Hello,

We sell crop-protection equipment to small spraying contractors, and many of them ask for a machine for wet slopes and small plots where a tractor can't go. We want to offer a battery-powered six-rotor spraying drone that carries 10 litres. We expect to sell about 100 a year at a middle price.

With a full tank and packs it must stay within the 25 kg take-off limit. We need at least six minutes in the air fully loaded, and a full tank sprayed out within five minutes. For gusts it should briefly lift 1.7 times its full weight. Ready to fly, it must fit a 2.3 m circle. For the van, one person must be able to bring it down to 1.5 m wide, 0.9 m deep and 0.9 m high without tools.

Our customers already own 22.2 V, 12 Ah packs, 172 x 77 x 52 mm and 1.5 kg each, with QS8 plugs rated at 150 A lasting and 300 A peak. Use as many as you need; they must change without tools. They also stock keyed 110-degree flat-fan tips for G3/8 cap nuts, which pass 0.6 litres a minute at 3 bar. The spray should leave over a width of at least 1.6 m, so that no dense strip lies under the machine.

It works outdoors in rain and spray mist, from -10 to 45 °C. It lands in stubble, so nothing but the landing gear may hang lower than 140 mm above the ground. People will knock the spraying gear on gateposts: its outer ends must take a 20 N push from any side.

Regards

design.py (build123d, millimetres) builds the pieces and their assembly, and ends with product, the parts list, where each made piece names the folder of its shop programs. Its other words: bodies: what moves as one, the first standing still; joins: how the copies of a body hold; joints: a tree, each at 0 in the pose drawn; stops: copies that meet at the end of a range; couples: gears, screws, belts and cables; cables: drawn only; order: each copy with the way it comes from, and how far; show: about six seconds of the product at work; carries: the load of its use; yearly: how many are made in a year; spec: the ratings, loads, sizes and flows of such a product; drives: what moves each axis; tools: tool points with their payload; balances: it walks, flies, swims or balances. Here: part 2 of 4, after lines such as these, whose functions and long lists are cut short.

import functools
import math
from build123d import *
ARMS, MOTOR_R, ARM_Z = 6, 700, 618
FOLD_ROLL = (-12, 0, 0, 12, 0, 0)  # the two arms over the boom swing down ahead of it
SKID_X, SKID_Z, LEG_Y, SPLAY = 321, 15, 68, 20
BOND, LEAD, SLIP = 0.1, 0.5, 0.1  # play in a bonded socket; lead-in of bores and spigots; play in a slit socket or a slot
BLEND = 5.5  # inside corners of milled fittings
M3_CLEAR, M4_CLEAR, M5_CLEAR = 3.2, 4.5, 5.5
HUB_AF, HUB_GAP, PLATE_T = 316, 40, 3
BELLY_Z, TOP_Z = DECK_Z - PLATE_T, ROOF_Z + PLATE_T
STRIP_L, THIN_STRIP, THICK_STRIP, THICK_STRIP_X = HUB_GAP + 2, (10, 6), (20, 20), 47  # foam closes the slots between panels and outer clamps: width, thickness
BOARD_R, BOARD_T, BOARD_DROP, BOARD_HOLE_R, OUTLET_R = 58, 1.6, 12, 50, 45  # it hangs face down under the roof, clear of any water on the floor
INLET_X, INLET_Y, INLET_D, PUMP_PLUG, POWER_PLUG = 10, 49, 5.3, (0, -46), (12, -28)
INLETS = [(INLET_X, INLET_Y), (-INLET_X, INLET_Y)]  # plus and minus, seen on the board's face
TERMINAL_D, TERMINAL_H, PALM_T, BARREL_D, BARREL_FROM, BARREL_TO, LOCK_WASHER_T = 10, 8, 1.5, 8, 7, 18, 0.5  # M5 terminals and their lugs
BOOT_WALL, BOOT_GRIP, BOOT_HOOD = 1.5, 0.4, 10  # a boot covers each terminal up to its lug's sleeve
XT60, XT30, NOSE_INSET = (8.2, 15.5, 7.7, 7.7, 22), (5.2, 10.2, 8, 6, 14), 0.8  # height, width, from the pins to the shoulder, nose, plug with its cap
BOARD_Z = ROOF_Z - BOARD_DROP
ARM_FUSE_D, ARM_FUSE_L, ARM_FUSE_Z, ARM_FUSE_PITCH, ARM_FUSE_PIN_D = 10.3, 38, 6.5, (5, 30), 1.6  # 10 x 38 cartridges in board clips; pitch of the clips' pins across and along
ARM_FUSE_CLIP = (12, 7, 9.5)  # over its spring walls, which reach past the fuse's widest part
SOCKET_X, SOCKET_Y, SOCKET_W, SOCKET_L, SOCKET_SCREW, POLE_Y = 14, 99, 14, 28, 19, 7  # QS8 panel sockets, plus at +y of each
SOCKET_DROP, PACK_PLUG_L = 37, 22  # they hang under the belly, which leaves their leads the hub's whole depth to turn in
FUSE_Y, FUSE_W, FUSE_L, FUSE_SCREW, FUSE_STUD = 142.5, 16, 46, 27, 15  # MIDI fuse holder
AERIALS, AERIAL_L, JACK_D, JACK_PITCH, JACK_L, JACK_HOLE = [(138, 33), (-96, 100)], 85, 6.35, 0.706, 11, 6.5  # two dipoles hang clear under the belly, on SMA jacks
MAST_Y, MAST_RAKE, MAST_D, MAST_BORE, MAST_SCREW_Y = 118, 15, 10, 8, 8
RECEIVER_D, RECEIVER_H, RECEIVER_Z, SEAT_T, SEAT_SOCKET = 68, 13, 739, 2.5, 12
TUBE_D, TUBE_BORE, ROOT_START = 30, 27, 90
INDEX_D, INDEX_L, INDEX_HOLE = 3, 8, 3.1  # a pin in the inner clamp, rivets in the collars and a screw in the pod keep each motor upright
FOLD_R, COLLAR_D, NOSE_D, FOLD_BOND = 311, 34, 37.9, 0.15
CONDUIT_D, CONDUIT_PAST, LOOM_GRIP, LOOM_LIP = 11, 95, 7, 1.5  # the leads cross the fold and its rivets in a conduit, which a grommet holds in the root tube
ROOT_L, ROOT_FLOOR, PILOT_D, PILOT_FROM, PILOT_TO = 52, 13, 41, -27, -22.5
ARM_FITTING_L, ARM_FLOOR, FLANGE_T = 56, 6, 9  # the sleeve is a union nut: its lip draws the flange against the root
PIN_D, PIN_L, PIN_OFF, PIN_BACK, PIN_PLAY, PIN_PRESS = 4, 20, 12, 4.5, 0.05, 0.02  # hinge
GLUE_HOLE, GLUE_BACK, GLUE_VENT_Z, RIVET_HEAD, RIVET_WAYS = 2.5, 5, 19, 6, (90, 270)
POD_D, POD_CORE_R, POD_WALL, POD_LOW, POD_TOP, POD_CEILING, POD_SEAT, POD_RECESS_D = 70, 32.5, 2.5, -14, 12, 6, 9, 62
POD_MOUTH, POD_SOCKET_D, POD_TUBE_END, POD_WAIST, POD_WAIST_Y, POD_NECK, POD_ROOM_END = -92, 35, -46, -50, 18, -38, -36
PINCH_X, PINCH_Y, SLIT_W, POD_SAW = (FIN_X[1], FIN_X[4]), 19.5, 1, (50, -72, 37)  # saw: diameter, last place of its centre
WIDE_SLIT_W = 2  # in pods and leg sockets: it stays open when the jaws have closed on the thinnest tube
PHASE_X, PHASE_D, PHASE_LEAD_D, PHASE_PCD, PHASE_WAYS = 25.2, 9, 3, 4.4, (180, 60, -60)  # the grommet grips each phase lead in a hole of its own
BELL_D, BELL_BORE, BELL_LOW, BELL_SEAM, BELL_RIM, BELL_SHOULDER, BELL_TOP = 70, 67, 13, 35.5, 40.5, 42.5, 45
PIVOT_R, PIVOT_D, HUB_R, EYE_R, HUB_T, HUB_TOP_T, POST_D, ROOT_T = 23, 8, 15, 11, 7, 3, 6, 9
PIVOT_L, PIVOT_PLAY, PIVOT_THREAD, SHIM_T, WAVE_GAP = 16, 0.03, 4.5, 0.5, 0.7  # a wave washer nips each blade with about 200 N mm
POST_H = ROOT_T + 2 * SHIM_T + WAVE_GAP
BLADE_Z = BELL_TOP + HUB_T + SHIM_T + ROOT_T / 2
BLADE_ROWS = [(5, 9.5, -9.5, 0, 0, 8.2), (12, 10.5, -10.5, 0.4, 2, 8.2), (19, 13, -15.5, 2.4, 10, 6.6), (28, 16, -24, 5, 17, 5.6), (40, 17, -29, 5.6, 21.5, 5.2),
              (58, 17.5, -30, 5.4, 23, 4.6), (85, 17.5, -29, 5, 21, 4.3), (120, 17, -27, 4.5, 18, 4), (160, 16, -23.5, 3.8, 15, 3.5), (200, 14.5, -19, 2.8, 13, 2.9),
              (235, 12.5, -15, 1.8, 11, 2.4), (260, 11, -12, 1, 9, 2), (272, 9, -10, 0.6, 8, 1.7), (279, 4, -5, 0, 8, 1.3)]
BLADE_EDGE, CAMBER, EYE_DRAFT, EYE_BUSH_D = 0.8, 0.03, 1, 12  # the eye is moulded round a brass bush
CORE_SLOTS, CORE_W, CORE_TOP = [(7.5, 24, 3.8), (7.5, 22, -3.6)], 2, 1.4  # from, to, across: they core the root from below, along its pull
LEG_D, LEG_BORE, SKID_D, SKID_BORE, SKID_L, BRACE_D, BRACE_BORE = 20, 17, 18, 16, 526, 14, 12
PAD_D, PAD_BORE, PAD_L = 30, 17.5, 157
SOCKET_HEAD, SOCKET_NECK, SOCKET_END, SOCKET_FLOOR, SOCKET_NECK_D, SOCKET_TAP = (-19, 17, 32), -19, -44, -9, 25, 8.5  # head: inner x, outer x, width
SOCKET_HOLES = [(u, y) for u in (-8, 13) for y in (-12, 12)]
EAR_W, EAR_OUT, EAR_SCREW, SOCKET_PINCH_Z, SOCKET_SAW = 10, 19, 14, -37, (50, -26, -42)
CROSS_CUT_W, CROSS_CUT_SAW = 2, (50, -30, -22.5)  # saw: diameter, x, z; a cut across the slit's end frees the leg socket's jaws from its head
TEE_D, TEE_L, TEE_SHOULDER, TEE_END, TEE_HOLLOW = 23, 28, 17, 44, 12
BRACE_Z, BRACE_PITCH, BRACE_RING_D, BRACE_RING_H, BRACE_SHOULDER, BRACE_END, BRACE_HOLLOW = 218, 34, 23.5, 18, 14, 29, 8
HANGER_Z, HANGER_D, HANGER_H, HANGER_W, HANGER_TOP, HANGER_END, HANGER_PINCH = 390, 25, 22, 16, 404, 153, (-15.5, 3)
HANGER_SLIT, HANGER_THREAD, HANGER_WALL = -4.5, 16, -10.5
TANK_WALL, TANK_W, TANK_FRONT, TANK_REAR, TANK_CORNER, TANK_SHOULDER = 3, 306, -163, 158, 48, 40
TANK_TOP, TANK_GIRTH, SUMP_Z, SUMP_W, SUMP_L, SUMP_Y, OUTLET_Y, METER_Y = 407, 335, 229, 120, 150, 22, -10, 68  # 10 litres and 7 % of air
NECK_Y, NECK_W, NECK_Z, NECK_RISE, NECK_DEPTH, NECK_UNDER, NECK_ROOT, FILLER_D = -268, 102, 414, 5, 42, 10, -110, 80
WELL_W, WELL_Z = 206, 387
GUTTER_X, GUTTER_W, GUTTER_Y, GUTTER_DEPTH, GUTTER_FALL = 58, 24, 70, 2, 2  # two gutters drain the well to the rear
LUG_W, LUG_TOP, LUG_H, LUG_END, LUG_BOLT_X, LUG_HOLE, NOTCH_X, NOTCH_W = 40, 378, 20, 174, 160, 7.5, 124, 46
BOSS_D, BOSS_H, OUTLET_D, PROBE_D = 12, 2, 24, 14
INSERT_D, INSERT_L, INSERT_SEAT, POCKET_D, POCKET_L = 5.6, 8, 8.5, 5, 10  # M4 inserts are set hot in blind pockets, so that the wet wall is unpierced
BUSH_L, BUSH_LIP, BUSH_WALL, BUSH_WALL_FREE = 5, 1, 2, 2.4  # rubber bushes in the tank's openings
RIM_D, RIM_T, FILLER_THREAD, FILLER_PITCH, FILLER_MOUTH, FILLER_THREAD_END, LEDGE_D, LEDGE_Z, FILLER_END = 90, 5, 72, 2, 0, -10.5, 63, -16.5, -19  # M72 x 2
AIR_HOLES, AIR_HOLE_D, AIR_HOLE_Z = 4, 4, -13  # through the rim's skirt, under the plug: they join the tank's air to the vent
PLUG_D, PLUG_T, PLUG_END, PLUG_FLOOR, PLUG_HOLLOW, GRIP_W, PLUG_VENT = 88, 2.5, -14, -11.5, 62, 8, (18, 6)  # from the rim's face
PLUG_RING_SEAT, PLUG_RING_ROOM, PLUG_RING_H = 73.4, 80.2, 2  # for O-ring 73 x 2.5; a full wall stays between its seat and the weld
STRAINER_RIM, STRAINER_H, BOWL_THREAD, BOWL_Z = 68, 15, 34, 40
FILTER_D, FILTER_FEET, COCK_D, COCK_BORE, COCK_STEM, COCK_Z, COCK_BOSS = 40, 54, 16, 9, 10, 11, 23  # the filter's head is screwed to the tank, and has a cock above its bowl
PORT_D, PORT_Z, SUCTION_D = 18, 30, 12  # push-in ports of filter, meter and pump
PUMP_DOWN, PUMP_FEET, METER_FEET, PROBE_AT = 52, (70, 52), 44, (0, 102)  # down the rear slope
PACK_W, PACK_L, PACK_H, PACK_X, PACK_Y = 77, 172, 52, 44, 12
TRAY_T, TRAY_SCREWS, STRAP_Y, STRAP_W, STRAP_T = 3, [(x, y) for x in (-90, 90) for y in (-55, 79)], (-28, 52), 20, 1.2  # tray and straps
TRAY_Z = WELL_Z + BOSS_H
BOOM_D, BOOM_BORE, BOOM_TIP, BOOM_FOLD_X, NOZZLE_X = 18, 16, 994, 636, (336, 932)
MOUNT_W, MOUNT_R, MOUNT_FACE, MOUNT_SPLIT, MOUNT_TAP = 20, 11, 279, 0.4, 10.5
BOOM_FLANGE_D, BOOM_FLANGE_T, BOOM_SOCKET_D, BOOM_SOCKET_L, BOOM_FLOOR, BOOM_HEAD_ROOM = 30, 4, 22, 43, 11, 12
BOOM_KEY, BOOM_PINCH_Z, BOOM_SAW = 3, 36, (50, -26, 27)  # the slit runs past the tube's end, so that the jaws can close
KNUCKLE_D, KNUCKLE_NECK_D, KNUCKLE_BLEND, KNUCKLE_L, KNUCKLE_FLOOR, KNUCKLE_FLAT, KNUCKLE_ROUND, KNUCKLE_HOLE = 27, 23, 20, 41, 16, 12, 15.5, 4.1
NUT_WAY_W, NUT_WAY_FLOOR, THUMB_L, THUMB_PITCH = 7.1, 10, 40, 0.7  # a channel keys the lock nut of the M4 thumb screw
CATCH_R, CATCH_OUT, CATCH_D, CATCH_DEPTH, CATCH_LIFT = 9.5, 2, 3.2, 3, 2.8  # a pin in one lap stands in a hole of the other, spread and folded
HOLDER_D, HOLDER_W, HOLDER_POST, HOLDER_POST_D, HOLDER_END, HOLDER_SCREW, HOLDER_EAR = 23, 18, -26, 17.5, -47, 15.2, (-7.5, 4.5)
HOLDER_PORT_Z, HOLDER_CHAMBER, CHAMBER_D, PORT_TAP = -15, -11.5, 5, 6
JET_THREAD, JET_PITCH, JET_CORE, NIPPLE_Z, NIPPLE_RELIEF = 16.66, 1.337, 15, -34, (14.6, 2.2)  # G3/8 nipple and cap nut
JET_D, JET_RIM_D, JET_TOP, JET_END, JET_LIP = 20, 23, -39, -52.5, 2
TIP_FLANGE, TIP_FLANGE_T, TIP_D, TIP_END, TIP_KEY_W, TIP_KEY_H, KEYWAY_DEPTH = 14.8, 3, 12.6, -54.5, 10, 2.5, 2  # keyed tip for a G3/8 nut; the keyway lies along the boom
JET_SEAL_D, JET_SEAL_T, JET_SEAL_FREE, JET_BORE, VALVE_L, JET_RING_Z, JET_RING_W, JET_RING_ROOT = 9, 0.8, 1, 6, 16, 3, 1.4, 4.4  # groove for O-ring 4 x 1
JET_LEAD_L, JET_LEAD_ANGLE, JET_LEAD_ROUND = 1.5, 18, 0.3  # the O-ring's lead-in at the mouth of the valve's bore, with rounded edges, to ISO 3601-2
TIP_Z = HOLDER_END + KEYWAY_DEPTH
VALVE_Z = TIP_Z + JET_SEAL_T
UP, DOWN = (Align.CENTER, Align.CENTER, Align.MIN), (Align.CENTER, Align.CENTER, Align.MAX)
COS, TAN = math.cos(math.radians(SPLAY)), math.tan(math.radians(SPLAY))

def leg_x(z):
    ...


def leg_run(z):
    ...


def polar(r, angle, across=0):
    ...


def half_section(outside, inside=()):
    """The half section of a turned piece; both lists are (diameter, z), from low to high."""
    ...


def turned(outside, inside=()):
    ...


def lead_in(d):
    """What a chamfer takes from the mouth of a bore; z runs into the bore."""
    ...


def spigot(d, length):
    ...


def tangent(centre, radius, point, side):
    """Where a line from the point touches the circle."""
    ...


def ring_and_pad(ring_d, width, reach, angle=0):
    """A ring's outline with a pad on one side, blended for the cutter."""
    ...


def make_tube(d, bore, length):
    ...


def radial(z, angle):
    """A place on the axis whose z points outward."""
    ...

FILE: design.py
def aerofoil(row, hand, side):
    """Points of one section from the leading to the trailing edge: side 1 the back, -1 the face, 0 the camber line."""
    x, lead, trail, height, pitch, thick = row
    chord, points = lead - trail, []
    for k in range(11):
        u = (1 - math.cos(k * math.pi / 10)) / 2
        form = 2.6 * math.sqrt(u) * (1 - u) if x > BLADE_ROWS[1][0] else 2 * math.sqrt(u * (1 - u))
        arch = CAMBER * chord * 4 * u * (1 - u) * min(pitch / 7, 1)
        points.append(Vector(x, hand * (lead - u * chord), height - u * chord * math.tan(math.radians(pitch)) + arch + side * (BLADE_EDGE + (thick - BLADE_EDGE) * form) / 2))
    return points


def root_cores(hand):
    with BuildPart() as part:
        with BuildSketch(Plane.XY.offset(CORE_TOP)):
            for start, end, y in CORE_SLOTS:
                with Locations(((start + end) / 2, hand * y)):
                    SlotOverall(end - start, CORE_W)
        extrude(amount=-ROOT_T, taper=-EYE_DRAFT)
    return part.part


def make_blade(hand):
    """Blades are paired within 0.1 g, and each rotor is balanced whole."""
    sections = []
    for row in BLADE_ROWS:
        back, face = aerofoil(row, hand, 1), aerofoil(row, hand, -1)
        knots = list(range(len(back)))
        sections.append(Face(Wire([Edge.make_spline(back, parameters=knots), Edge.make_line(back[-1], face[-1]), Edge.make_spline(face[::-1], parameters=knots), Edge.make_line(face[0], back[0])])))
    with BuildPart() as part:
        loft(sections)
        with BuildSketch():
            Circle(EYE_R)
        extrude(amount=ROOT_T / 2, both=True, taper=EYE_DRAFT)
        Hole(EYE_BUSH_D / 2)
        add(root_cores(hand), mode=Mode.SUBTRACT)
    return part.part


def make_blade_bush():
    """Its knurl is left off"""
    with BuildPart() as part:
        Cylinder(EYE_BUSH_D / 2, ROOT_T)
        Hole((PIVOT_D + PIN_PLAY) / 2)
    return part.part


def make_ccw_blade():
    return make_blade(1)


def make_cw_blade():
    return make_blade(-1)


# ================================================================ undercarriage
LEVEL = Plane.XY.rotated((0, SPLAY, 0))  # a level plane, seen from a piece on the leg


def socket_head(z):
    inner, outer, width = SOCKET_HEAD
    with BuildSketch(Plane.XY.offset(z)) as sketch:
        with Locations(((inner + outer) / 2, 0)):
            RectangleRounded(outer - inner, width, 6)
    return sketch.sketch


def eared(d, z):
    """The outline of a socket with an ear toward -x."""
    x, y = tangent((0, 0), d / 2, (-EAR_OUT, EAR_W / 2), -1)
    with BuildSketch(Plane.XY.offset(z)) as sketch:
        Circle(d / 2)
        Polygon((x, y), (-EAR_OUT, EAR_W / 2), (-EAR_OUT, -EAR_W / 2), (x, -y), align=None)
    return sketch.sketch


def pinch_waste(z, saw, width):
    """The slit of an ear, with the seat, clearance and M3 thread of its screw."""
    with BuildPart() as part:
        with Locations(Plane.XZ):
            with Locations((-EAR_SCREW, z)):
                Cylinder(1.5, 3 * EAR_W)
                Cylinder(M3_CLEAR / 2, EAR_W, align=UP)
                with Locations((0, 0, EAR_W / 2)):
                    Cylinder(3, EAR_W, align=UP)
            with Locations(saw[1:]):
                Cylinder(saw[0] / 2, width)
    return part.part


def make_leg_socket():
    with BuildPart() as part:
        extrude(socket_head(SOCKET_NECK), 30)
        split(bisect_by=LEVEL, keep=Keep.BOTTOM)
        extrude(eared(SOCKET_NECK_D, SOCKET_NECK), SOCKET_END - SOCKET_NECK)
        with Locations((0, 0, SOCKET_END)):
            Cylinder((LEG_D + SLIP) / 2, SOCKET_FLOOR - SOCKET_END, align=UP, mode=Mode.SUBTRACT)
            add(lead_in(LEG_D + SLIP), mode=Mode.SUBTRACT)
        with Locations(LEVEL), Locations(*SOCKET_HOLES):
            Cylinder(2, SOCKET_TAP, align=DOWN, mode=Mode.SUBTRACT)  # M4
            Cylinder(1.65, SOCKET_TAP + 2, align=DOWN, mode=Mode.SUBTRACT)
        add(pinch_waste(SOCKET_PINCH_Z, SOCKET_SAW, WIDE_SLIT_W), mode=Mode.SUBTRACT)
        with Locations((CROSS_CUT_SAW[1], 0, CROSS_CUT_SAW[2])):
            Cylinder(CROSS_CUT_SAW[0] / 2, CROSS_CUT_W, mode=Mode.SUBTRACT)
    return part.part


def make_skid_tee():
    with BuildPart() as part:
        extrude(Plane.XZ * ring_and_pad(TEE_D, LEG_D + 0.4, TEE_D / 2 + 0.5), TEE_L / 2, both=True)
        Cylinder(LEG_D / 2, TEE_SHOULDER, align=UP)
        add(spigot(LEG_BORE - BOND, TEE_END))
        Cylinder(TEE_HOLLOW / 2, TEE_END, align=UP, mode=Mode.SUBTRACT)
        with Locations(Plane.XZ):
            Hole((SKID_D + BOND) / 2)
        with Locations(Plane.XZ.offset(-TEE_L / 2), (-Plane.XZ).offset(-TEE_L / 2)):
            add(lead_in(SKID_D + BOND), mode=Mode.SUBTRACT)
    return part.part


def make_brace_tee():
    with BuildPart() as part:
        extrude(ring_and_pad(BRACE_RING_D, BRACE_D + 0.4, BRACE_RING_D / 2 + 0.5), BRACE_RING_H / 2, both=True)
        with Locations(Rot(-90, 0, 0)):
            Cylinder(BRACE_D / 2, BRACE_SHOULDER, align=UP)
            add(spigot(BRACE_BORE - BOND, BRACE_END))
            Cylinder(BRACE_HOLLOW / 2, BRACE_END, align=UP, mode=Mode.SUBTRACT)
        Hole((LEG_D + BOND) / 2)
        with Locations(Plane.XY.offset(-BRACE_RING_H / 2), (-Plane.XY).offset(-BRACE_RING_H / 2)):
            add(lead_in(LEG_D + BOND), mode=Mode.SUBTRACT)
    return part.part


HANGER_FRAME = Plane(LEVEL.from_local_coords((-leg_x(HANGER_Z), 0, -HANGER_Z)), LEVEL.x_dir, LEVEL.z_dir)  # the aircraft's x and z, seen from a tank clamp


def hanger_side():
    """The tank clamp from the front: the ring square to the leg, the block upright."""
    corner = lambda x, z: tuple(HANGER_FRAME.from_local_coords((x, 0, z)))[::2]
    low, high, wall = corner(HANGER_END, LUG_TOP), corner(HANGER_END, HANGER_TOP), HANGER_WALL
    half = HANGER_H / 2
    with BuildSketch(Plane.XZ) as sketch:
        Polygon(low, (low[0] + (low[1] + half) / TAN, -half), (HANGER_D, -half), (HANGER_D, half), (wall, half), (wall, high[1] - (wall - high[0]) * TAN), high, align=None)
    return sketch.sketch


def make_tank_clamp():
    with BuildPart() as part:
        with BuildSketch():
            add(ring_and_pad(HANGER_D, HANGER_W, 40, 90))
            Circle(LEG_D / 2, mode=Mode.SUBTRACT)
            with Locations((0, HANGER_SLIT)):
                Rectangle(40, SLIT_W, align=(Align.MAX, Align.CENTER), mode=Mode.SUBTRACT)
        extrude(amount=40, both=True)
        extrude(hanger_side(), HANGER_D, both=True, mode=Mode.INTERSECT)
        with Locations((0, 0, -HANGER_H / 2)):
            add(lead_in(LEG_D), mode=Mode.SUBTRACT)
        with Locations(HANGER_FRAME), Locations((LUG_BOLT_X, 0, LUG_TOP + HANGER_THREAD)):
            Hole(2)  # M4
            Cylinder(2.5, HANGER_H, align=UP, mode=Mode.SUBTRACT)
        with Locations(Plane.XZ.offset(-HANGER_SLIT)), Locations(HANGER_PINCH):
            Hole(1.5)
            Cylinder(M3_CLEAR / 2, HANGER_W, align=UP, mode=Mode.SUBTRACT)
    return part.part


def make_skid_pad():
    return make_tube(PAD_D, PAD_BORE, PAD_L)


# ================================================================ tank
NECK_TOP = Plane((0, NECK_Y, NECK_Z)).rotated((-NECK_RISE, 0, 0))
NECK_UNDERSIDE = Plane((0, NECK_Y, NECK_Z - NECK_DEPTH)).rotated((-NECK_UNDER, 0, 0))
_fall = Vector(0, SUMP_Y + SUMP_L / 2 - TANK_REAR, SUMP_Z - TANK_GIRTH).normalized()
REAR_SLOPE = Plane((0, TANK_REAR, TANK_GIRTH), (1, 0, 0), Vector(1, 0, 0).cross(_fall))  # y runs down the slope, z out of the tank
METER_SEAT, FILTER_SEAT = (Pos(0, y, SUMP_Z) * Rot(180, 0, 0) for y in (METER_Y, OUTLET_Y))
INSERTS = [*[Pos(x, y, TRAY_Z) for x, y in TRAY_SCREWS],  # z out of the tank
           *[REAR_SLOPE.location * Pos(x * PUMP_FEET[0] / 2, PUMP_DOWN + y * PUMP_FEET[1] / 2) for x in (-1, 1) for y in (-1, 1)],
           *[seat * Pos(x * feet / 2, 0) for seat, feet in ((METER_SEAT, METER_FEET), (FILTER_SEAT, FILTER_FEET)) for x in (-1, 1)]]
LUGS = [(x, y) for x in (LUG_BOLT_X, -LUG_BOLT_X) for y in (-LEG_Y, LEG_Y)]


@functools.cache
def tank_body(inset):
    """The tank as a solid, its faces set in by inset."""
    bevel = inset * math.tan(math.radians(22.5))
    with BuildPart() as neck:
        with BuildSketch(Plane.XY.offset(TANK_GIRTH)):
            with Locations((0, NECK_Y)):
                Circle(NECK_W / 2 - inset)
                Rectangle(NECK_W - 2 * inset, NECK_ROOT - NECK_Y, align=(Align.CENTER, Align.MIN))
        extrude(amount=100)
        split(bisect_by=NECK_TOP.offset(-inset), keep=Keep.BOTTOM)
        split(bisect_by=NECK_UNDERSIDE.offset(inset))
        ends = neck.faces().sort_by(Axis.Z)
        fillet([e for face in (ends[0], ends[-1]) for e in face.edges() if e.center().Y < NECK_ROOT - 1], 6 - inset)
    with BuildPart() as well:
        with BuildSketch(Plane.XY.offset(WELL_Z - inset)):
            RectangleRounded(WELL_W + 2 * inset, WELL_W + 2 * inset, 10 + inset)
        extrude(amount=50)
        fillet(well.edges().group_by(Axis.Z)[0], 3 + inset)
    with BuildPart() as gutter:
        with BuildSketch(Plane((0, GUTTER_Y, WELL_Z - GUTTER_DEPTH)).rotated((-GUTTER_FALL, 0, 0)).offset(-inset)), Locations((0, -inset)):
            RectangleRounded(GUTTER_W + 2 * inset, TANK_REAR - GUTTER_Y + GUTTER_W, 6 + inset, align=(Align.CENTER, Align.MIN))
        extrude(amount=50)
        fillet(gutter.faces().sort_by(Axis.Z)[0].edges(), 3 + inset)
    with BuildPart() as lug:
        with Locations((NOTCH_X - 10, 0, LUG_TOP - inset)):
            Box(LUG_END - NOTCH_X + 10 - inset, LUG_W - 2 * inset, LUG_H - 2 * inset, align=(Align.MIN, Align.CENTER, Align.MAX))
        fillet(lug.edges().filter_by(lambda e: e.center().X > NOTCH_X), 6 - inset)
    with BuildPart() as notch:
        with Locations((NOTCH_X - inset, 0, LUG_TOP - inset)):
            Box(60, NOTCH_W + 2 * inset, 60, align=(Align.MIN, Align.CENTER, Align.MIN))
        fillet(notch.edges().filter_by(lambda e: e.center().X < NOTCH_X + 40 and e.center().Z < LUG_TOP + 40), 3 + inset)
    with BuildPart() as part:
        with BuildSketch(Plane.XY.offset(SUMP_Z + inset)):
            with Locations((0, SUMP_Y)):
                RectangleRounded(SUMP_W - 2 * bevel, SUMP_L - 2 * bevel, 24 - bevel)
        with BuildSketch(Plane.XY.offset(TANK_GIRTH + bevel)) as girth:
            with Locations((0, (TANK_FRONT + TANK_REAR) / 2)):
                RectangleRounded(TANK_W - 2 * inset, TANK_REAR - TANK_FRONT - 2 * inset, TANK_CORNER - inset)
        loft()
        extrude(girth.sketch, TANK_TOP - inset - TANK_GIRTH - bevel)
        fillet(part.edges().group_by(Axis.Z)[-1], TANK_SHOULDER - inset)
        fillet([e for e in part.edges() if e.bounding_box().size.Z < 0.01 and e.center().Z < TANK_GIRTH + 5], 12 - inset)
        add(neck.part)
        fillet(part.edges(Select.NEW), 3 + inset)
        add(well.part, mode=Mode.SUBTRACT)
        fillet(part.edges(Select.NEW), 6 - inset)
        with GridLocations(2 * GUTTER_X, 0, 2, 1):
            add(gutter.part, mode=Mode.SUBTRACT)
        if not inset:
            with Locations(*[(x, y, WELL_Z) for x, y in TRAY_SCREWS]):
                Cone(BOSS_D / 2 + BOSS_H, BOSS_D / 2, BOSS_H, align=UP)  # the tray stands on these
        corners = [Pos(0, y) * Rot(0, 0, a) for y in (-LEG_Y, LEG_Y) for a in (0, 180)]
        with Locations(*corners):
            add(lug.part)
        fillet(part.edges(Select.NEW), 1 + inset)
        with Locations(*corners):
            add(notch.part, mode=Mode.SUBTRACT)
        with Locations(*[(x, y, LUG_TOP) for x, y in LUGS]):
            Cylinder(LUG_HOLE / 2 + inset, LUG_H + 2, align=DOWN, mode=Mode.SUBTRACT)
    return part.part


def make_tank():
    with BuildPart() as sheath:
        Cylinder(POCKET_D / 2 + TANK_WALL, POCKET_L + TANK_WALL - BOSS_H, align=DOWN)
        fillet(sheath.edges().group_by(Axis.Z)[0], TANK_WALL)
    with BuildPart() as part:
        add(tank_body(0))
        add(tank_body(TANK_WALL), mode=Mode.SUBTRACT)
        with Locations(*INSERTS):
            with Locations((0, 0, -BOSS_H)):
                add(sheath.part)  # the wall closes over each pocket
            Cylinder(POCKET_D / 2, POCKET_L, align=DOWN, mode=Mode.SUBTRACT)
            Cylinder(INSERT_D / 2, INSERT_SEAT, align=DOWN, mode=Mode.SUBTRACT)
        with Locations(NECK_TOP):
            Cylinder(FILLER_D / 2, 4 * TANK_WALL, mode=Mode.SUBTRACT)
        with Locations((0, OUTLET_Y, SUMP_Z)):
            Cylinder(OUTLET_D / 2, 4 * TANK_WALL, mode=Mode.SUBTRACT)
        with Locations(REAR_SLOPE.location * Pos(*PROBE_AT)):
            Cylinder(PROBE_D / 2, 4 * TANK_WALL, mode=Mode.SUBTRACT)
    return part.part


def make_bush(hole):
    """A top-hat bush as sold, before the stem squeezes it; z runs out of the tank"""
    bore = hole - 2 * BUSH_WALL_FREE
    return turned([(hole - 1, -BUSH_L), (hole + 1.2, -TANK_WALL - 0.6), (hole, -TANK_WALL), (hole, 0), (hole + 4, 0), (hole + 4, BUSH_LIP)], [(bore, -BUSH_L), (bore, BUSH_LIP)])


def barbed_stem(hole):
    """What passes through a bush and catches behind it; z = 0 lies on the bush's lip."""
    d, behind = hole - 2 * BUSH_WALL, -BUSH_LIP - BUSH_L
    return [(d - 1, behind - 2.5), (d + 1, behind - 0.5), (d, behind), (d, 0)]


FILLER_CORE, FILLER_RELIEF = round(FILLER_THREAD - 1.082 * FILLER_PITCH, 1), FILLER_THREAD - 5
RIM_OUTSIDE = [(FILLER_D - 2, FILLER_END), (FILLER_D, FILLER_END + 1), (FILLER_D, 0), (RIM_D, 0), (RIM_D, RIM_T - 0.5), (RIM_D - 1, RIM_T)]
RIM_INSIDE = [(LEDGE_D, FILLER_END), (LEDGE_D, LEDGE_Z), (FILLER_CORE, LEDGE_Z), (FILLER_CORE, FILLER_THREAD_END), (FILLER_THREAD, FILLER_THREAD_END),
              (FILLER_THREAD, FILLER_MOUTH), (FILLER_THREAD + 0.4, FILLER_MOUTH), (FILLER_THREAD + 0.4, RIM_T - PLUG_RING_H), (PLUG_RING_ROOM, RIM_T - PLUG_RING_H), (PLUG_RING_ROOM, RIM_T)]
PLUG_NECK = 0.3 - PLUG_RING_H
PLUG_THREAD_Z = PLUG_NECK - 1.5 * FILLER_PITCH
PLUG_OUTSIDE = [(FILLER_RELIEF, PLUG_END), (FILLER_THREAD, PLUG_END + 1.5), (FILLER_THREAD, PLUG_THREAD_Z), (FILLER_RELIEF, PLUG_THREAD_Z), (FILLER_RELIEF, PLUG_NECK),
                (PLUG_RING_SEAT, PLUG_NECK), (PLUG_RING_SEAT, 0), (PLUG_D, 0), (PLUG_D, PLUG_T - 1), (PLUG_D - 2, PLUG_T)]


def make_filler_rim():
    """Spin-welded into the neck: it takes the plug's thread and O-ring, and its ledge carries the strainer"""
    with BuildPart() as part:
        revolve(half_section(RIM_OUTSIDE, RIM_INSIDE), Axis.Z)
        with Locations(*[radial(AIR_HOLE_Z, k * 360 / AIR_HOLES) for k in range(AIR_HOLES)]):
            Cylinder(AIR_HOLE_D / 2, FILLER_D, align=UP, mode=Mode.SUBTRACT)
    return part.part


def make_strainer():
    """It lies loose on its ledge, and is lifted by the knob"""
    d, floor = LEDGE_D - 1, 1 - STRAINER_H
    with BuildPart() as part:
        revolve(half_section([(d - 4, -STRAINER_H), (d, 0), (STRAINER_RIM, 0), (STRAINER_RIM, 1.5)],
                             [(0, -STRAINER_H), (0, 3), (14, 3), (14, 1), (6, -3), (6, floor), (d - 6, floor), (d - 2, 1.5)]), Axis.Z)
        with Locations((0, 0, -STRAINER_H)), GridLocations(0, 26, 1, 2), GridLocations(6, 0, 6, 1):
            Box(3, 16, 4, mode=Mode.SUBTRACT)  # mesh
    return part.part


def finger_room():
    with BuildSketch(Plane.XY.offset(PLUG_FLOOR)) as sketch:
        Circle(PLUG_HOLLOW / 2)
        Rectangle(GRIP_W, PLUG_HOLLOW + 1, mode=Mode.SUBTRACT)
        fillet([v for v in sketch.vertices() if abs(v.Y) > 1], BLEND)
    return sketch.sketch


def make_filler_plug():
    with BuildPart() as part:
        revolve(half_section(PLUG_OUTSIDE), Axis.Z)
        extrude(finger_room(), PLUG_T - PLUG_FLOOR, mode=Mode.SUBTRACT)
        with Locations((PLUG_VENT[0], 0)):
            Hole(PLUG_VENT[1] / 2)
    return part.part


def make_battery_tray():
    with BuildPart() as part:
        with BuildSketch() as sketch:
            with Locations((0, PACK_Y)):
                RectangleRounded(2 * PACK_X + PACK_W, PACK_L - 4, 5)
            with Locations(*[(0, y) for _, y in TRAY_SCREWS[:2]]):
                SlotCenterToCenter(2 * TRAY_SCREWS[-1][0], 14)
            fillet([v for v in sketch.vertices() if abs(abs(v.X) - PACK_X - PACK_W / 2) < 0.01 and any(abs(abs(v.Y - y) - 7) < 0.01 for _, y in TRAY_SCREWS)], 3.5)
            with Locations((0, PACK_Y)), GridLocations(2 * PACK_X - 4, 0, 2, 1):
                RectangleRounded(50, 110, 8, mode=Mode.SUBTRACT)
            with Locations(*TRAY_SCREWS):
                Circle(M4_CLEAR / 2, mode=Mode.SUBTRACT)
        extrude(amount=TRAY_T)
    return part.part


def make_battery():
    with BuildPart() as part:
        Box(PACK_W, PACK_L, PACK_H, align=UP)
        fillet(part.edges(), 4)
    return part.part


def make_strap():
    with BuildPart() as part:
        with BuildSketch(Plane.XZ):
            RectangleRounded(2 * (PACK_X + STRAP_T) + PACK_W, PACK_H + TRAY_T + 2 * STRAP_T, STRAP_T + 0.1)
            RectangleRounded(2 * PACK_X + PACK_W, PACK_H + TRAY_T, 0.1, mode=Mode.SUBTRACT)
        extrude(amount=STRAP_W / 2, both=True)
    return part.part


# ================================================================ boom
BOOM_Z = BRACE_Z
MOUNT_SEAT = LEVEL.location * Pos(MOUNT_FACE - leg_x(BOOM_Z), 0, 0) * Rot(0, 90, 0)  # the face for the boom's socket, z along the boom


def mount_outline(side):
    """Across the two braces: side 1 the mount, -1 its cap."""
    with BuildSketch(Plane.XZ) as sketch:
        with Locations((0, -BRACE_PITCH / 2)):
            SlotCenterToCenter(BRACE_PITCH, 2 * MOUNT_R, rotation=90)
        if side > 0:
            seat = [tuple((MOUNT_SEAT * Pos(v, 0, 0)).position)[::2] for v in (MOUNT_R, -MOUNT_R)]
            Polygon((0, -BRACE_PITCH), tangent((0, -BRACE_PITCH), MOUNT_R, seat[0], -1), *seat, polar(MOUNT_R, 90 - SPLAY), (0, 0), align=None)
        with Locations((0, 0), (0, -BRACE_PITCH)):
            Circle(BRACE_D / 2, mode=Mode.SUBTRACT)
        with Locations((side * MOUNT_SPLIT, 0)):
            Rectangle(100, 200, align=(Align.MIN if side > 0 else Align.MAX, Align.CENTER), mode=Mode.INTERSECT)
    return sketch.sketch


def make_boom_mount():
    with BuildPart() as part:
        extrude(mount_outline(1), MOUNT_W / 2, both=True)
        with Locations(MOUNT_SEAT, Plane((MOUNT_SPLIT, 0, -BRACE_PITCH / 2), z_dir=(-1, 0, 0)).location):
            Cylinder(2.5, MOUNT_TAP, align=DOWN, mode=Mode.SUBTRACT)  # M5
            Cylinder(2.1, MOUNT_TAP + 1.8, align=DOWN, mode=Mode.SUBTRACT)
    return part.part


def make_mount_cap():
    with BuildPart() as part:
        extrude(mount_outline(-1), MOUNT_W / 2, both=True)
        with Locations(Plane.YZ), Locations((0, -BRACE_PITCH / 2)):
            Hole(M5_CLEAR / 2)
    return part.part

BOOM_SOCKET_INSIDE = [(M5_CLEAR, 0), (M5_CLEAR, BOOM_FLANGE_T), (BOOM_HEAD_ROOM, BOOM_FLANGE_T), (BOOM_HEAD_ROOM, BOOM_FLOOR), (BOOM_D + SLIP, BOOM_FLOOR),
                      (BOOM_D + SLIP, BOOM_SOCKET_L - LEAD), (BOOM_D + SLIP + 2 * LEAD, BOOM_SOCKET_L)]
KNUCKLE_OUTSIDE = [(KNUCKLE_NECK_D - 1, -KNUCKLE_L), (KNUCKLE_NECK_D, 0.5 - KNUCKLE_L), (KNUCKLE_NECK_D, -KNUCKLE_BLEND), (KNUCKLE_D, -KNUCKLE_D / 2), (KNUCKLE_D, KNUCKLE_D / 2)]
CATCHES, CATCH_PIN = [(0, CATCH_R), (CATCH_R, 0)], (0, -CATCH_R)  # y and z in the lap
KNUCKLE_INSIDE = [(BOOM_D + BOND + 0.8, -KNUCKLE_L), (BOOM_D + BOND, 0.4 - KNUCKLE_L), (BOOM_D + BOND, -KNUCKLE_FLOOR), (0, -KNUCKLE_FLOOR), (0, KNUCKLE_D / 2)]


def make_boom_socket():
    """Its flange straddles the mount, so that it can't turn on its screw; the ear hangs underneath"""
    with BuildPart() as part:
        extrude(eared(BOOM_FLANGE_D, -BOOM_KEY), BOOM_KEY + BOOM_FLANGE_T)
        extrude(eared(BOOM_SOCKET_D, BOOM_FLANGE_T), BOOM_SOCKET_L - BOOM_FLANGE_T)
        Box(3 * EAR_OUT, MOUNT_W + SLIP, BOOM_KEY, align=DOWN, mode=Mode.SUBTRACT)
        revolve(half_section(BOOM_SOCKET_INSIDE), Axis.Z, mode=Mode.SUBTRACT)
        add(pinch_waste(BOOM_PINCH_Z, BOOM_SAW, SLIT_W), mode=Mode.SUBTRACT)
    return part.part


def make_boom_knuckle():
    """Half of a boom's fold; the pivot lies along x. The square corner is the stop; the inner half gets the catch pin"""
    half = KNUCKLE_D / 2
    with BuildPart() as part:
        revolve(half_section(KNUCKLE_OUTSIDE, KNUCKLE_INSIDE), Axis.Z)
        with Locations((0, 0, -half)):
            Box(KNUCKLE_D, KNUCKLE_D, KNUCKLE_D, align=(Align.MIN, Align.CENTER, Align.MIN), mode=Mode.SUBTRACT)
        with BuildSketch(Plane.YZ):
            with Locations((half - KNUCKLE_ROUND, half - KNUCKLE_ROUND)):
                Rectangle(KNUCKLE_D, KNUCKLE_D, align=Align.MIN)
                Circle(KNUCKLE_ROUND, mode=Mode.SUBTRACT)
        extrude(amount=half, both=True, mode=Mode.SUBTRACT)
        split(bisect_by=Plane.YZ.offset(-KNUCKLE_FLAT))
        with Locations(Plane.YZ):
            Hole(KNUCKLE_HOLE / 2)
            with Locations((0, 0, -NUT_WAY_FLOOR)):
                Box(KNUCKLE_D, NUT_WAY_W, half, align=DOWN, mode=Mode.SUBTRACT)
            with Locations(*CATCHES):
                CounterSinkHole(CATCH_D / 2, CATCH_D / 2 + 0.3, CATCH_DEPTH, 90)
            with Locations(CATCH_PIN):
                CounterBoreHole(INDEX_D / 2 - 0.1, (INDEX_D - PIN_PRESS) / 2, INDEX_L - CATCH_OUT, INDEX_L)
    return part.part


def holder_outline(low):
    """The nozzle holder along the boom, down to low."""
    with BuildSketch(Plane.YZ) as sketch:
        Circle(HOLDER_D / 2)
        with Locations((0, HOLDER_EAR[1])):
            Rectangle(EAR_OUT, HOLDER_EAR[1] - HOLDER_EAR[0], align=(Align.MIN, Align.MAX))
        Rectangle(HOLDER_W, -low, align=(Align.CENTER, Align.MAX))
        fillet([v for v in sketch.vertices() if HOLDER_D / 2 - 0.1 < math.hypot(v.X, v.Y) < HOLDER_D / 2 + 0.5 and abs(v.Y) > 1], 3)
    return sketch.sketch


NIPPLE_FROM = NIPPLE_Z - NIPPLE_RELIEF[1]
POST_OUTSIDE = [(JET_THREAD - 1.6, HOLDER_END), (JET_THREAD, HOLDER_END + 0.8), (JET_THREAD, NIPPLE_FROM), (NIPPLE_RELIEF[0], NIPPLE_FROM), (NIPPLE_RELIEF[0], NIPPLE_Z),
                (HOLDER_POST_D, NIPPLE_Z), (HOLDER_POST_D, HOLDER_POST)]
JET_LEAD = [(JET_BORE + 2 * JET_LEAD_L * math.tan(math.radians(JET_LEAD_ANGLE)), VALVE_Z), (JET_BORE, VALVE_Z + JET_LEAD_L)]
POST_INSIDE = [(JET_SEAL_D + 0.4, HOLDER_END), (JET_SEAL_D + 0.4, VALVE_Z), *JET_LEAD, (JET_BORE, VALVE_Z + VALVE_L), (CHAMBER_D, VALVE_Z + VALVE_L), (CHAMBER_D, HOLDER_CHAMBER)]


def post_bore():
    """Half section of the seal's seat, the valve's bore with its lead-in, and the chamber"""
    with BuildSketch() as sketch:
        Polygon((0, HOLDER_END), *[(d / 2, z) for d, z in POST_INSIDE], (0, HOLDER_CHAMBER), align=None)
        fillet([sketch.vertices().sort_by_distance((d / 2, z, 0))[0] for d, z in JET_LEAD], JET_LEAD_ROUND)
    return Plane.XZ * sketch.sketch


def make_nozzle_holder():
    """The boom lies along x; ears and hose port face the rear"""
    with BuildPart() as part:
        extrude(holder_outline(HOLDER_CHAMBER), HOLDER_W / 2, both=True)
        with BuildSketch(Plane.YZ):
            Circle(BOOM_D / 2)
            Rectangle(EAR_OUT, SLIT_W, align=(Align.MIN, Align.CENTER))
        extrude(amount=HOLDER_W / 2, both=True, mode=Mode.SUBTRACT)
        with Locations(Plane.YZ.offset(-HOLDER_W / 2), (-Plane.YZ).offset(-HOLDER_W / 2)):
            add(lead_in(BOOM_D), mode=Mode.SUBTRACT)
        with BuildSketch(Plane.XY.offset(HOLDER_POST)):
            RectangleRounded(HOLDER_W, HOLDER_W, 5)
        extrude(amount=HOLDER_CHAMBER - HOLDER_POST)
        revolve(half_section(POST_OUTSIDE), Axis.Z)
        revolve(post_bore(), Axis.Z, mode=Mode.SUBTRACT)
        with Locations((0, 0, TIP_Z)):
            Box(HOLDER_W, TIP_KEY_W + SLIP, KEYWAY_DEPTH, align=DOWN, mode=Mode.SUBTRACT)
        with Locations(Plane((0, HOLDER_W / 2, HOLDER_PORT_Z), z_dir=(0, 1, 0))):
            CounterBoreHole(2.1, 2.5, PORT_TAP, HOLDER_W / 2)  # M5
        with Locations((0, HOLDER_SCREW)):
            Hole(1.5)
            Cylinder(M3_CLEAR / 2, HOLDER_D, align=UP, mode=Mode.SUBTRACT)
    return part.part


JET_SEAT = JET_END + JET_LIP
JET_THREAD_END = JET_SEAT + 2.2
JET_OUTSIDE = [(JET_RIM_D - 2, JET_END), (JET_RIM_D, JET_END + 1), (JET_RIM_D, JET_END + 4), (JET_D, JET_END + 5), (JET_D, JET_TOP - 0.5), (JET_D - 1, JET_TOP)]
JET_INSIDE = [(TIP_D + 0.2, JET_END), (TIP_D + 0.2, JET_SEAT), (JET_CORE, JET_SEAT), (JET_CORE, JET_THREAD_END), (JET_THREAD, JET_THREAD_END), (JET_THREAD, JET_TOP)]


def make_nozzle_cap():
    return turned(JET_OUTSIDE, JET_INSIDE)


# ================================================================ bought parts, to their sizes
def make_screw(kind, d, length):
    key = {3: 2.5, 4: 3, 5: 4}[d] if kind == "cap" else {3: 2, 4: 2.5, 5: 3}[d]
    across, high = {"cap": (1.5 * d + 1, d), "button": (1.9 * d, 0.55 * d), "sunk": (2.24 * d, 0)}[kind]
    head = {"cap": [(d, 0), (across, 0), (across, 0.9 * high), (0.9 * across, high)],
            "button": [(d, 0), (across, 0), (across, 0.15 * high), (0.9 * across, 0.4 * high), (0.5 * across, high)],
            "sunk": [(d, (d - across) / 2), (across, 0)]}[kind]
    with BuildPart() as part:
        revolve(half_section([(0.76 * d, -length), (d, 0.12 * d - length), *head]), Axis.Z)
        with BuildSketch(Plane.XY.offset(high)):
            RegularPolygon(key / 2, 6, major_radius=False)
        extrude(amount=-0.4 * d, mode=Mode.SUBTRACT)
    return part.part


def make_hexagon(flats, bore, height):
    with BuildPart() as part:
        with BuildSketch():
            RegularPolygon(flats / 2, 6, major_radius=False)
            Circle(bore / 2, mode=Mode.SUBTRACT)
        extrude(amount=height)
    return part.part


def make_dowel(d, length):
    return turned([(0.8 * d, 0), (d, 0.1 * d), (d, length - 0.1 * d), (0.8 * d, length)])


def make_blind_rivet():
    """As set, where it fills its hole; the bulge inside the tube is left off"""
    return turned([(INDEX_HOLE, -6.5), (INDEX_HOLE, 0), (RIVET_HEAD, 0), (RIVET_HEAD, 0.5), (3.5, 1)], [(0, -6.5), (0, 0), (1.8, 0), (1.8, 1)])


def make_o_ring(inside, outside, width):
    """Stretched onto its groove; the cord is drawn round where it is squeezed"""
    with BuildPart() as part:
        with BuildSketch(Plane.XZ):
            with Locations(((inside + outside) / 4, 0)):
                Circle(width / 2)
        revolve(axis=Axis.Z)
    return part.part


def make_block(width, length, height, radius=2):
    with BuildPart() as part:
        with BuildSketch():
            RectangleRounded(width, length, radius)
        extrude(amount=height)
    return part.part


def make_strip(width, thickness):
    with BuildPart() as part:
        Box(thickness, width, STRIP_L, align=(Align.MAX, Align.CENTER, Align.CENTER))
    return part.part


def make_flight_controller():
    with BuildPart() as part:
        add(make_block(46, 58, 15, 3))
        chamfer(part.edges().group_by(Axis.Z)[-1], 1.5)
        with Locations((0, 0, 15)), GridLocations(0, 44, 1, 2), GridLocations(5, 0, 7, 1):
            Box(3, 7, 1, align=DOWN, mode=Mode.SUBTRACT)
    return part.part


def make_receiver():
    with BuildPart() as part:
        with BuildSketch(Plane.XZ):
            with BuildLine():
                Polyline((0, RECEIVER_H), (0, 0), (RECEIVER_D / 2 - 6, 0), (RECEIVER_D / 2, 4), (RECEIVER_D / 2, 8))
                TangentArc((0, RECEIVER_H), (RECEIVER_D / 2, 8), tangent=(1, 0))
            make_face()
        revolve(axis=Axis.Z)
        with Locations((0, 0, 6.5)), GridLocations(RECEIVER_D, 0, 2, 1):
            Box(24, 10, RECEIVER_H, align=UP, mode=Mode.SUBTRACT)  # lamp windows
    return part.part


def make_receiver_lamp():
    with BuildPart() as part:
        Cylinder(RECEIVER_D / 2, 3.5, align=UP)
        with Locations((RECEIVER_D / 2, 0)):
            Box(24, 10, 3.5, align=UP, mode=Mode.INTERSECT)
    return part.part


def keyed_outline(width, length):
    """A plug's outline: the cut corners are at its minus pole."""
    with BuildSketch() as sketch:
        Rectangle(width, length)
        chamfer(sketch.vertices().group_by(Axis.Y)[0], width / 3)
    return sketch.sketch


def make_battery_socket():
    """QS8; its flange lies under the belly, on a gasket"""
    with BuildPart() as part:
        with Locations((0, 0, -5)):
            add(make_block(SOCKET_W + 3, 2 * SOCKET_SCREW + 8, 5))
        with Locations((0, 0, -SOCKET_DROP)):
            add(make_block(SOCKET_W, SOCKET_L, SOCKET_DROP + PLATE_T))
        extrude(Pos(0, 0, -SOCKET_DROP) * keyed_outline(SOCKET_W - 2, SOCKET_L - 2), 12, mode=Mode.SUBTRACT)
        with GridLocations(0, 2 * SOCKET_SCREW, 1, 2):
            Hole(1.5)
    return part.part


def make_battery_plug():
    with BuildPart() as part:
        extrude(keyed_outline(SOCKET_W - 1.96, SOCKET_L - 1.96), 11)
        with Locations((0, 0, -PACK_PLUG_L)):
            add(make_block(SOCKET_W, SOCKET_L, PACK_PLUG_L))
    return part.part


def make_fuse_holder():
    """Its lid opens under the belly"""
    with BuildPart() as part:
        add(make_block(2 * FUSE_SCREW + 8, FUSE_W, 5))
        with Locations((0, 0, -PLATE_T - 8)):
            add(make_block(FUSE_L, FUSE_W, PLATE_T + 8, 2.5))
        with GridLocations(2 * FUSE_STUD, 0, 2, 1):
            Cylinder(5, 7, align=UP)  # terminals, sleeved with their leads
        with GridLocations(2 * FUSE_SCREW, 0, 2, 1):
            Hole(1.5)
    return part.part


def plug_section(size, x, inset=0):
    """Across a plug that lies on the board and points along x."""
    high, wide = size[:2]
    return Plane((x, 0, high / 2), (0, 0, -1), (1, 0, 0)) * keyed_outline(high - 2 * inset, wide - 2 * inset)


def make_board_socket(size, pitch, hole):
    """A right-angle socket, with the origin between its pins"""
    shoulder, nose = size[2:4]
    with BuildPart() as part:
        extrude(plug_section(size, shoulder), -shoulder - 2)
        extrude(plug_section(size, shoulder, NOSE_INSET), nose)
        with GridLocations(0, pitch, 1, 2):
            Cylinder(hole / 2 - 0.1, BOARD_T + 1, align=DOWN)
    return part.part


def make_arm_fuse():
    """In its two clips, with the origin between them on the board; it lies along y"""
    with BuildPart() as part:
        with Locations((0, 0, ARM_FUSE_Z)):
            Cylinder(ARM_FUSE_D / 2, ARM_FUSE_L, rotation=(90, 0, 0))
        with GridLocations(0, ARM_FUSE_PITCH[1], 1, 2):
            Box(*ARM_FUSE_CLIP, align=UP)
        with GridLocations(*ARM_FUSE_PITCH, 2, 2):
            Cylinder(ARM_FUSE_PIN_D / 2 - 0.1, BOARD_T + 1, align=DOWN)
    return part.part


def make_lead_plug(size):
    """Its leads leave through the cap at its far end"""
    shoulder, nose, length = size[2:]
    with BuildPart() as part:
        extrude(plug_section(size, shoulder), length)
        extrude(plug_section(size, shoulder, NOSE_INSET + 0.02), nose + 0.3, mode=Mode.SUBTRACT)
    return part.part


def make_terminal():
    return turned([(INLET_D - 0.1, -BOARD_T - 0.5), (INLET_D - 0.1, 0), (TERMINAL_D, 0), (TERMINAL_D, TERMINAL_H)], [(0, -BOARD_T - 0.5), (0, 1.5), (5, 1.5), (5, TERMINAL_H)])


def make_cable_lug():
    with BuildPart() as part:
        with BuildSketch():
            Circle(TERMINAL_D / 2)
            Rectangle(BARREL_D, BARREL_FROM + 2, align=(Align.CENTER, Align.MIN))
            Circle(INLET_D / 2, mode=Mode.SUBTRACT)
        extrude(amount=PALM_T)
        with Locations(Plane((0, BARREL_FROM, PALM_T / 2), z_dir=(0, 1, 0))):
            Cylinder(BARREL_D / 2, BARREL_TO - BARREL_FROM, align=UP)
    return part.part


def make_terminal_boot():
    high = TERMINAL_H + PALM_T + LOCK_WASHER_T + 5
    with BuildPart() as part:
        for wall, grip, mode in ((BOOT_WALL, 0, Mode.ADD), (0, BOOT_GRIP, Mode.SUBTRACT)):
            with BuildSketch():
                Circle((TERMINAL_D - grip) / 2 + wall)
                Rectangle(BARREL_D + 2 * wall, BOOT_HOOD, align=(Align.CENTER, Align.MIN))
            extrude(amount=high + wall, mode=mode)
    return part.part


def make_aerial_jack():
    """SMA, 1/4-36; z = 0 on the lower plate's upper face"""
    with BuildPart() as part:
        revolve(half_section([(JACK_D, -JACK_L), (JACK_D, 0), (4, 0), (4, 6)]), Axis.Z)
        with BuildSketch():
            RegularPolygon(4, 6, major_radius=False)
        extrude(amount=2)
    return part.part


def make_aerial():
    """z = 0 at the jack's end"""
    return turned([(5, -AERIAL_L), (7, 2 - AERIAL_L), (8, -12), (9.5, -10), (9.5, 5)], [(0, -AERIAL_L), (0, 0), (JACK_D, 0), (JACK_D, 5)])


def make_pump():
    with BuildPart() as part:
        add(make_block(PUMP_FEET[0] + 12, PUMP_FEET[1] + 12, 3, 6))
        with Locations((20, 0, 3)):
            Box(44, 40, 46, align=UP)  # diaphragm head
        with Locations(Plane((-2, 0, 26), z_dir=(-1, 0, 0))):
            Cylinder(20, 24, align=UP)  # eccentric's case and driver
        with Locations(Plane((-26, 0, 26), z_dir=(-1, 0, 0))):
            Cylinder(4, 20, align=UP)
        with Locations((-14, 0, 3)):
            Box(24, 24, 10, align=UP)
        with Locations(Plane((20, 20, 36), z_dir=(0, 1, 0))):
            Cylinder(PORT_D / 2, 8, align=UP)  # inlet
        with Locations(Plane((42, 0, 34), z_dir=(1, 0, 0))):
            Cylinder(7, 6, align=UP)  # bypass valve, from outlet to inlet
        with Locations((20, 0, 56)):
            Cylinder(5, 7, align=DOWN)
            Cylinder(6, 26, rotation=(0, 90, 0))  # outlet tee
        with GridLocations(*PUMP_FEET, 2, 2):
            Cylinder(M4_CLEAR / 2, 3, align=UP, mode=Mode.SUBTRACT)
    return part.part


def make_flow_meter():
    with BuildPart() as part:
        add(make_block(METER_FEET + 10, 14, 3, 4))
        Cylinder(14, PORT_Z + 10, align=UP)
        with Locations((0, 0, PORT_Z)):
            Cylinder(PORT_D / 2, 44, rotation=(90, 0, 0))
            Cylinder(4, 44, rotation=(90, 0, 0), mode=Mode.SUBTRACT)
        with GridLocations(METER_FEET, 0, 2, 1):
            Cylinder(M4_CLEAR / 2, 3, align=UP, mode=Mode.SUBTRACT)
    return part.part


def make_outlet_filter():
    """The filter's head; z runs out of the tank. Its two feet take the torque of bowl and cock off the bush"""
    stem, chamber = barbed_stem(OUTLET_D), COCK_Z + COCK_D / 2 + 4
    with BuildPart() as part:
        with BuildSketch(Plane.XY.offset(-BUSH_LIP)):
            Circle(FILTER_D / 2)
            SlotCenterToCenter(FILTER_FEET, 14)
            Circle(OUTLET_D / 2 + 2.5, mode=Mode.SUBTRACT)
            with GridLocations(FILTER_FEET, 0, 2, 1):
                Circle(M4_CLEAR / 2, mode=Mode.SUBTRACT)
        extrude(amount=TRAY_T)  # as thick as the tray, so that all the tank's screws are alike
        revolve(half_section([*stem, (FILTER_D, 0), (FILTER_D, BOWL_Z)],
                             [(14, stem[0][1]), (14, -2), (COCK_BORE, 0), (COCK_BORE, chamber), (BOWL_THREAD, chamber), (BOWL_THREAD, BOWL_Z)]), Axis.Z)
        with Locations(Plane((0, COCK_BOSS, COCK_Z), (1, 0, 0), (0, 1, 0))):
            Cylinder(COCK_D / 2, 8, align=DOWN)
            Cylinder(COCK_STEM / 2, COCK_BOSS, align=DOWN, mode=Mode.SUBTRACT)
        with Locations((0, 0, COCK_Z)):
            Cylinder(COCK_D / 2, COCK_D, rotation=(90, 0, 0), mode=Mode.SUBTRACT)
        with Locations(Plane((0, -BOWL_THREAD / 2, PORT_Z - BUSH_LIP), z_dir=(0, -1, 0))):
            Cylinder(PORT_D / 2, 13, align=UP)
            Cylinder(4, 26, mode=Mode.SUBTRACT)
    return part.part


def make_outlet_cock():
    """It turns about y, and is open with its lever along the flow; its seats and stops are left off"""
    with BuildPart() as part:
        Cylinder((COCK_D - PIN_PLAY) / 2, COCK_D - PIN_PLAY, rotation=(90, 0, 0))
        with BuildSketch(Plane.XZ):
            Circle((COCK_STEM - PIN_PLAY) / 2)
        extrude(amount=-COCK_BOSS)
        with BuildSketch(Plane.XZ.offset(-COCK_BOSS)):
            Circle(COCK_D / 2)
            with Locations((0, 11)):
                SlotCenterToCenter(22, 9, rotation=90)
        extrude(amount=-3)
        Hole(COCK_BORE / 2)
    return part.part


def make_filter_bowl():
    """It unscrews by hand with the mesh in it, which drains the tank; mesh and gasket are left off"""
    with BuildPart() as part:
        revolve(half_section([(BOWL_THREAD, -6), (BOWL_THREAD, 0), (38, 0), (38, 7), (34, 9)], [(BOWL_THREAD - 5, -6), (BOWL_THREAD - 5, 6), (0, 6), (0, 9)]), Axis.Z)
        with PolarLocations(19, 8):
            Cylinder(2, 7, align=UP)  # grip
    return part.part


def make_push_fitting(tee):
    """An M5 swivel tee or elbow for 8 mm hose, which comes from -x"""
    with BuildPart() as part:
        revolve(half_section([(5, -4), (5, 0), (9, 0), (9, 12)]), Axis.Z)
        with Locations(Plane.YZ.offset(-13)), Locations((0, 12)):
            Cylinder(6, 26 if tee else 19, align=UP)
            Cylinder(3, 26 if tee else 16, align=UP, mode=Mode.SUBTRACT)
        with Locations((0, 0, 12)):
            Cylinder(1.5, 16, align=DOWN, mode=Mode.SUBTRACT)
    return part.part


def make_phase_grommet():
    """It is slit to each hole, and closes round the leads as it is pushed home"""
    wall = POD_SEAT - POD_CEILING
    with BuildPart() as part:
        revolve(half_section([(PHASE_D + 2, -1.5), (PHASE_D + 2, 0), (PHASE_D, 0), (PHASE_D, wall), (PHASE_D + 2, wall), (PHASE_D + 2, wall + 1.5)]), Axis.Z)
        with Locations(*[polar(PHASE_PCD / 2, a) for a in PHASE_WAYS]):
            Hole(PHASE_LEAD_D / 2)
    return part.part


def make_loom_grommet():
    """It grips the conduit, and closes the root tube's mouth"""
    d = TUBE_BORE + 0.4
    return turned([(TUBE_D - 1, -LOOM_LIP), (TUBE_D - 1, 0), (d, 0), (d, LOOM_GRIP - 1.5), (d - 2, LOOM_GRIP)], [(CONDUIT_D, -LOOM_LIP), (CONDUIT_D, LOOM_GRIP)])


def make_spray_tip():
    """Its key and the slot of its fan lie along x; z = 0 on the seal. The key's dovetail is drawn square"""
    under, end = -TIP_KEY_H - TIP_FLANGE_T, TIP_END - TIP_Z
    with BuildPart() as part:
        revolve(half_section([(TIP_D - 2, end), (TIP_D, end + 1), (TIP_D, under), (TIP_FLANGE, under), (TIP_FLANGE, 0)], [(1.1, end), (1.1, end + 1.5), (3, end + 2.5), (3, 0)]), Axis.Z)
        with GridLocations(0, 2 * TIP_KEY_W, 1, 2):
            Box(TIP_FLANGE, TIP_KEY_W, TIP_KEY_H, align=DOWN, mode=Mode.SUBTRACT)
        with BuildSketch(Plane.YZ):
            Polygon((-1, end), (1, end), (0.4, end + 1.2), (-0.4, end + 1.2), align=None)
        extrude(amount=TIP_D, both=True, mode=Mode.SUBTRACT)
    return part.part


def make_jet_valve():
    """A check valve cartridge, which the tip's seal keeps in its bore"""
    d, low, high = JET_BORE - 0.1, JET_RING_Z - JET_RING_W / 2, JET_RING_Z + JET_RING_W / 2
    return turned([(d, 0), (d, low), (JET_RING_ROOT, low), (JET_RING_ROOT, high), (d, high), (d, VALVE_L - 0.2)], [(3, 0), (3, VALVE_L - 0.2)])


def make_thumb_screw():
    """DIN 653; its knurl is left off"""
    return turned([(3, -THUMB_L), (4, 0.5 - THUMB_L), (4, 0), (15.2, 0), (16, 0.4), (16, 3.1), (15.2, 3.5)])


def make_lock_nut():
    """ISO 10511 M4."""
    with BuildPart() as part:
        add(make_hexagon(7, 4, 3.2))
        revolve(half_section([(6.6, 3.2), (6.6, 4.5), (5.6, 5)], [(4, 3.2), (4, 5)]), Axis.Z)
    return part.part


def make_shoulder_screw():
    d, end = PIVOT_D - PIVOT_PLAY, -PIVOT_L - PIVOT_THREAD
    with BuildPart() as part:
        revolve(half_section([(4, end), (5, end + 0.5), (5, -PIVOT_L), (d - 0.6, -PIVOT_L), (d, 0.3 - PIVOT_L), (d, 0), (11, 0), (11, 1.5), (10, 2)]), Axis.Z)
        with BuildSketch(Plane.XY.offset(2)):
            RegularPolygon(2, 6, major_radius=False)
        extrude(amount=-3, mode=Mode.SUBTRACT)
    return part.part


# ================================================================ places
FLIP = Rot(180, 0, 0)
ARM = [Pos(0, 0, ARM_Z) * Rot(0, 0, k * 360 / ARMS) for k in range(ARMS)]
FOLD = [arm * Pos(FOLD_R, 0, 0) * Rot(roll, 0, 0) * Rot(0, 90, 0) for arm, roll in zip(ARM, FOLD_ROLL)]
POD = [arm * Pos(MOTOR_R, 0, 0) for arm in ARM]
PROP = [pod * Rot(0, 0, 90) for pod in POD]
PIVOT = [[prop * Rot(0, 0, a) * Pos(PIVOT_R, 0, BLADE_Z) for a in (0, 180)] for prop in PROP]
SIDE = [Rot(0, 0, 0), Rot(0, 0, 180)]
FLANK = [side * Pos(SKID_X, 0, SKID_Z) * Rot(0, -SPLAY, 0) for side in SIDE]
LEG = [flank * Pos(0, y, 0) for flank in FLANK for y in (-LEG_Y, LEG_Y)]
LEG_TOP = [leg * Pos(0, 0, leg_run(BELLY_Z)) for leg in LEG]
HANGER = [leg * Pos(0, 0, leg_run(HANGER_Z)) for leg in LEG]
BRACE = [flank * Pos(0, 0, leg_run(BRACE_Z) - down) for flank in FLANK for down in (0, BRACE_PITCH)]
MOUNT = BRACE[::2]
BOOM = [side * Pos(0, 0, BOOM_Z) * Rot(0, 90, 0) for side in SIDE]  # z is the distance from the middle
KNUCKLE = [Pos(s * BOOM_FOLD_X, 0, BOOM_Z) for s in (1, -1)]
NOZZLE = [Pos(s * x, 0, BOOM_Z) for s in (1, -1) for x in NOZZLE_X]
MAST = Pos(0, MAST_Y, TOP_Z) * Rot(-MAST_RAKE, 0, 0)
MAST_RUN = (RECEIVER_Z - TOP_Z) / math.cos(math.radians(MAST_RAKE))
MAST_HEAD = Pos((MAST * Pos(0, 0, MAST_RUN)).position)
SLOPE = REAR_SLOPE.location
OUTLET, PROBE, FILLER = FILTER_SEAT, SLOPE * Pos(*PROBE_AT), NECK_TOP.location  # z runs out of the tank
ON_BUSH = Pos(0, 0, BUSH_LIP)
PLUG, BOWL, COCK = FILLER * Pos(0, 0, RIM_T), OUTLET * ON_BUSH * Pos(0, 0, BOWL_Z), OUTLET * ON_BUSH * Pos(0, 0, COCK_Z)
PUMP, METER = SLOPE * Pos(0, PUMP_DOWN), METER_SEAT
PUMP_SHAFT = PUMP * Pos(-26.5, 0, 26) * Rot(0, -90, 0)
ROOT_TUBE_L = FOLD_R - ROOT_FLOOR - ROOT_START
ARM_TUBE_L = MOTOR_R + POD_TUBE_END - FOLD_R - ARM_FLOOR
LEG_L = round(leg_run(BELLY_Z) + SOCKET_FLOOR - TEE_SHOULDER - 0.5)
BRACE_L = 2 * (LEG_Y - BRACE_SHOULDER)
INNER_BOOM_L = BOOM_FOLD_X - KNUCKLE_FLOOR - MOUNT_FACE - BOOM_FLOOR
OUTER_BOOM_L = BOOM_TIP - BOOM_FOLD_X - KNUCKLE_FLOOR
BOARD = Pos(0, 0, BOARD_Z) * Rot(0, 180, 0)
BOARD_FACE = BOARD * Pos(0, 0, BOARD_T)
OUTLETS = [BOARD_FACE * Rot(0, 0, 180 - k * 360 / ARMS) * Pos(OUTLET_R, 0) for k in range(ARMS)]  # each faces its arm; plus at +y
PUMP_OUTLET = BOARD_FACE * Pos(*PUMP_PLUG) * Rot(0, 0, -90)
LUG = [BOARD_FACE * Pos(x, y, TERMINAL_H) for x, y in INLETS]
# The packs are in series: the first socket's front pole is the supply's minus, the second is turned round and gives its plus, and the fuse links their rear poles.
SOCKET = [Pos(SOCKET_X, SOCKET_Y, BELLY_Z), Pos(-SOCKET_X, SOCKET_Y, BELLY_Z) * Rot(0, 0, 180)]
TUBE_ROLLS = {"Port": FOLD_ROLL[0], "Corner": 0, "Starboard": FOLD_ROLL[3]}  # the index holes of a rolled fold's tubes lie off its rivets by the roll
TUBE_ARMS = {kind: [k for k in range(ARMS) if FOLD_ROLL[k] == roll] for kind, roll in TUBE_ROLLS.items()}
BOOM_SOCKET = [boom * Pos(0, 0, MOUNT_FACE) * Rot(0, 0, 180) for boom in BOOM]
PROP_TOP = BELL_TOP + HUB_T + POST_H + HUB_TOP_T
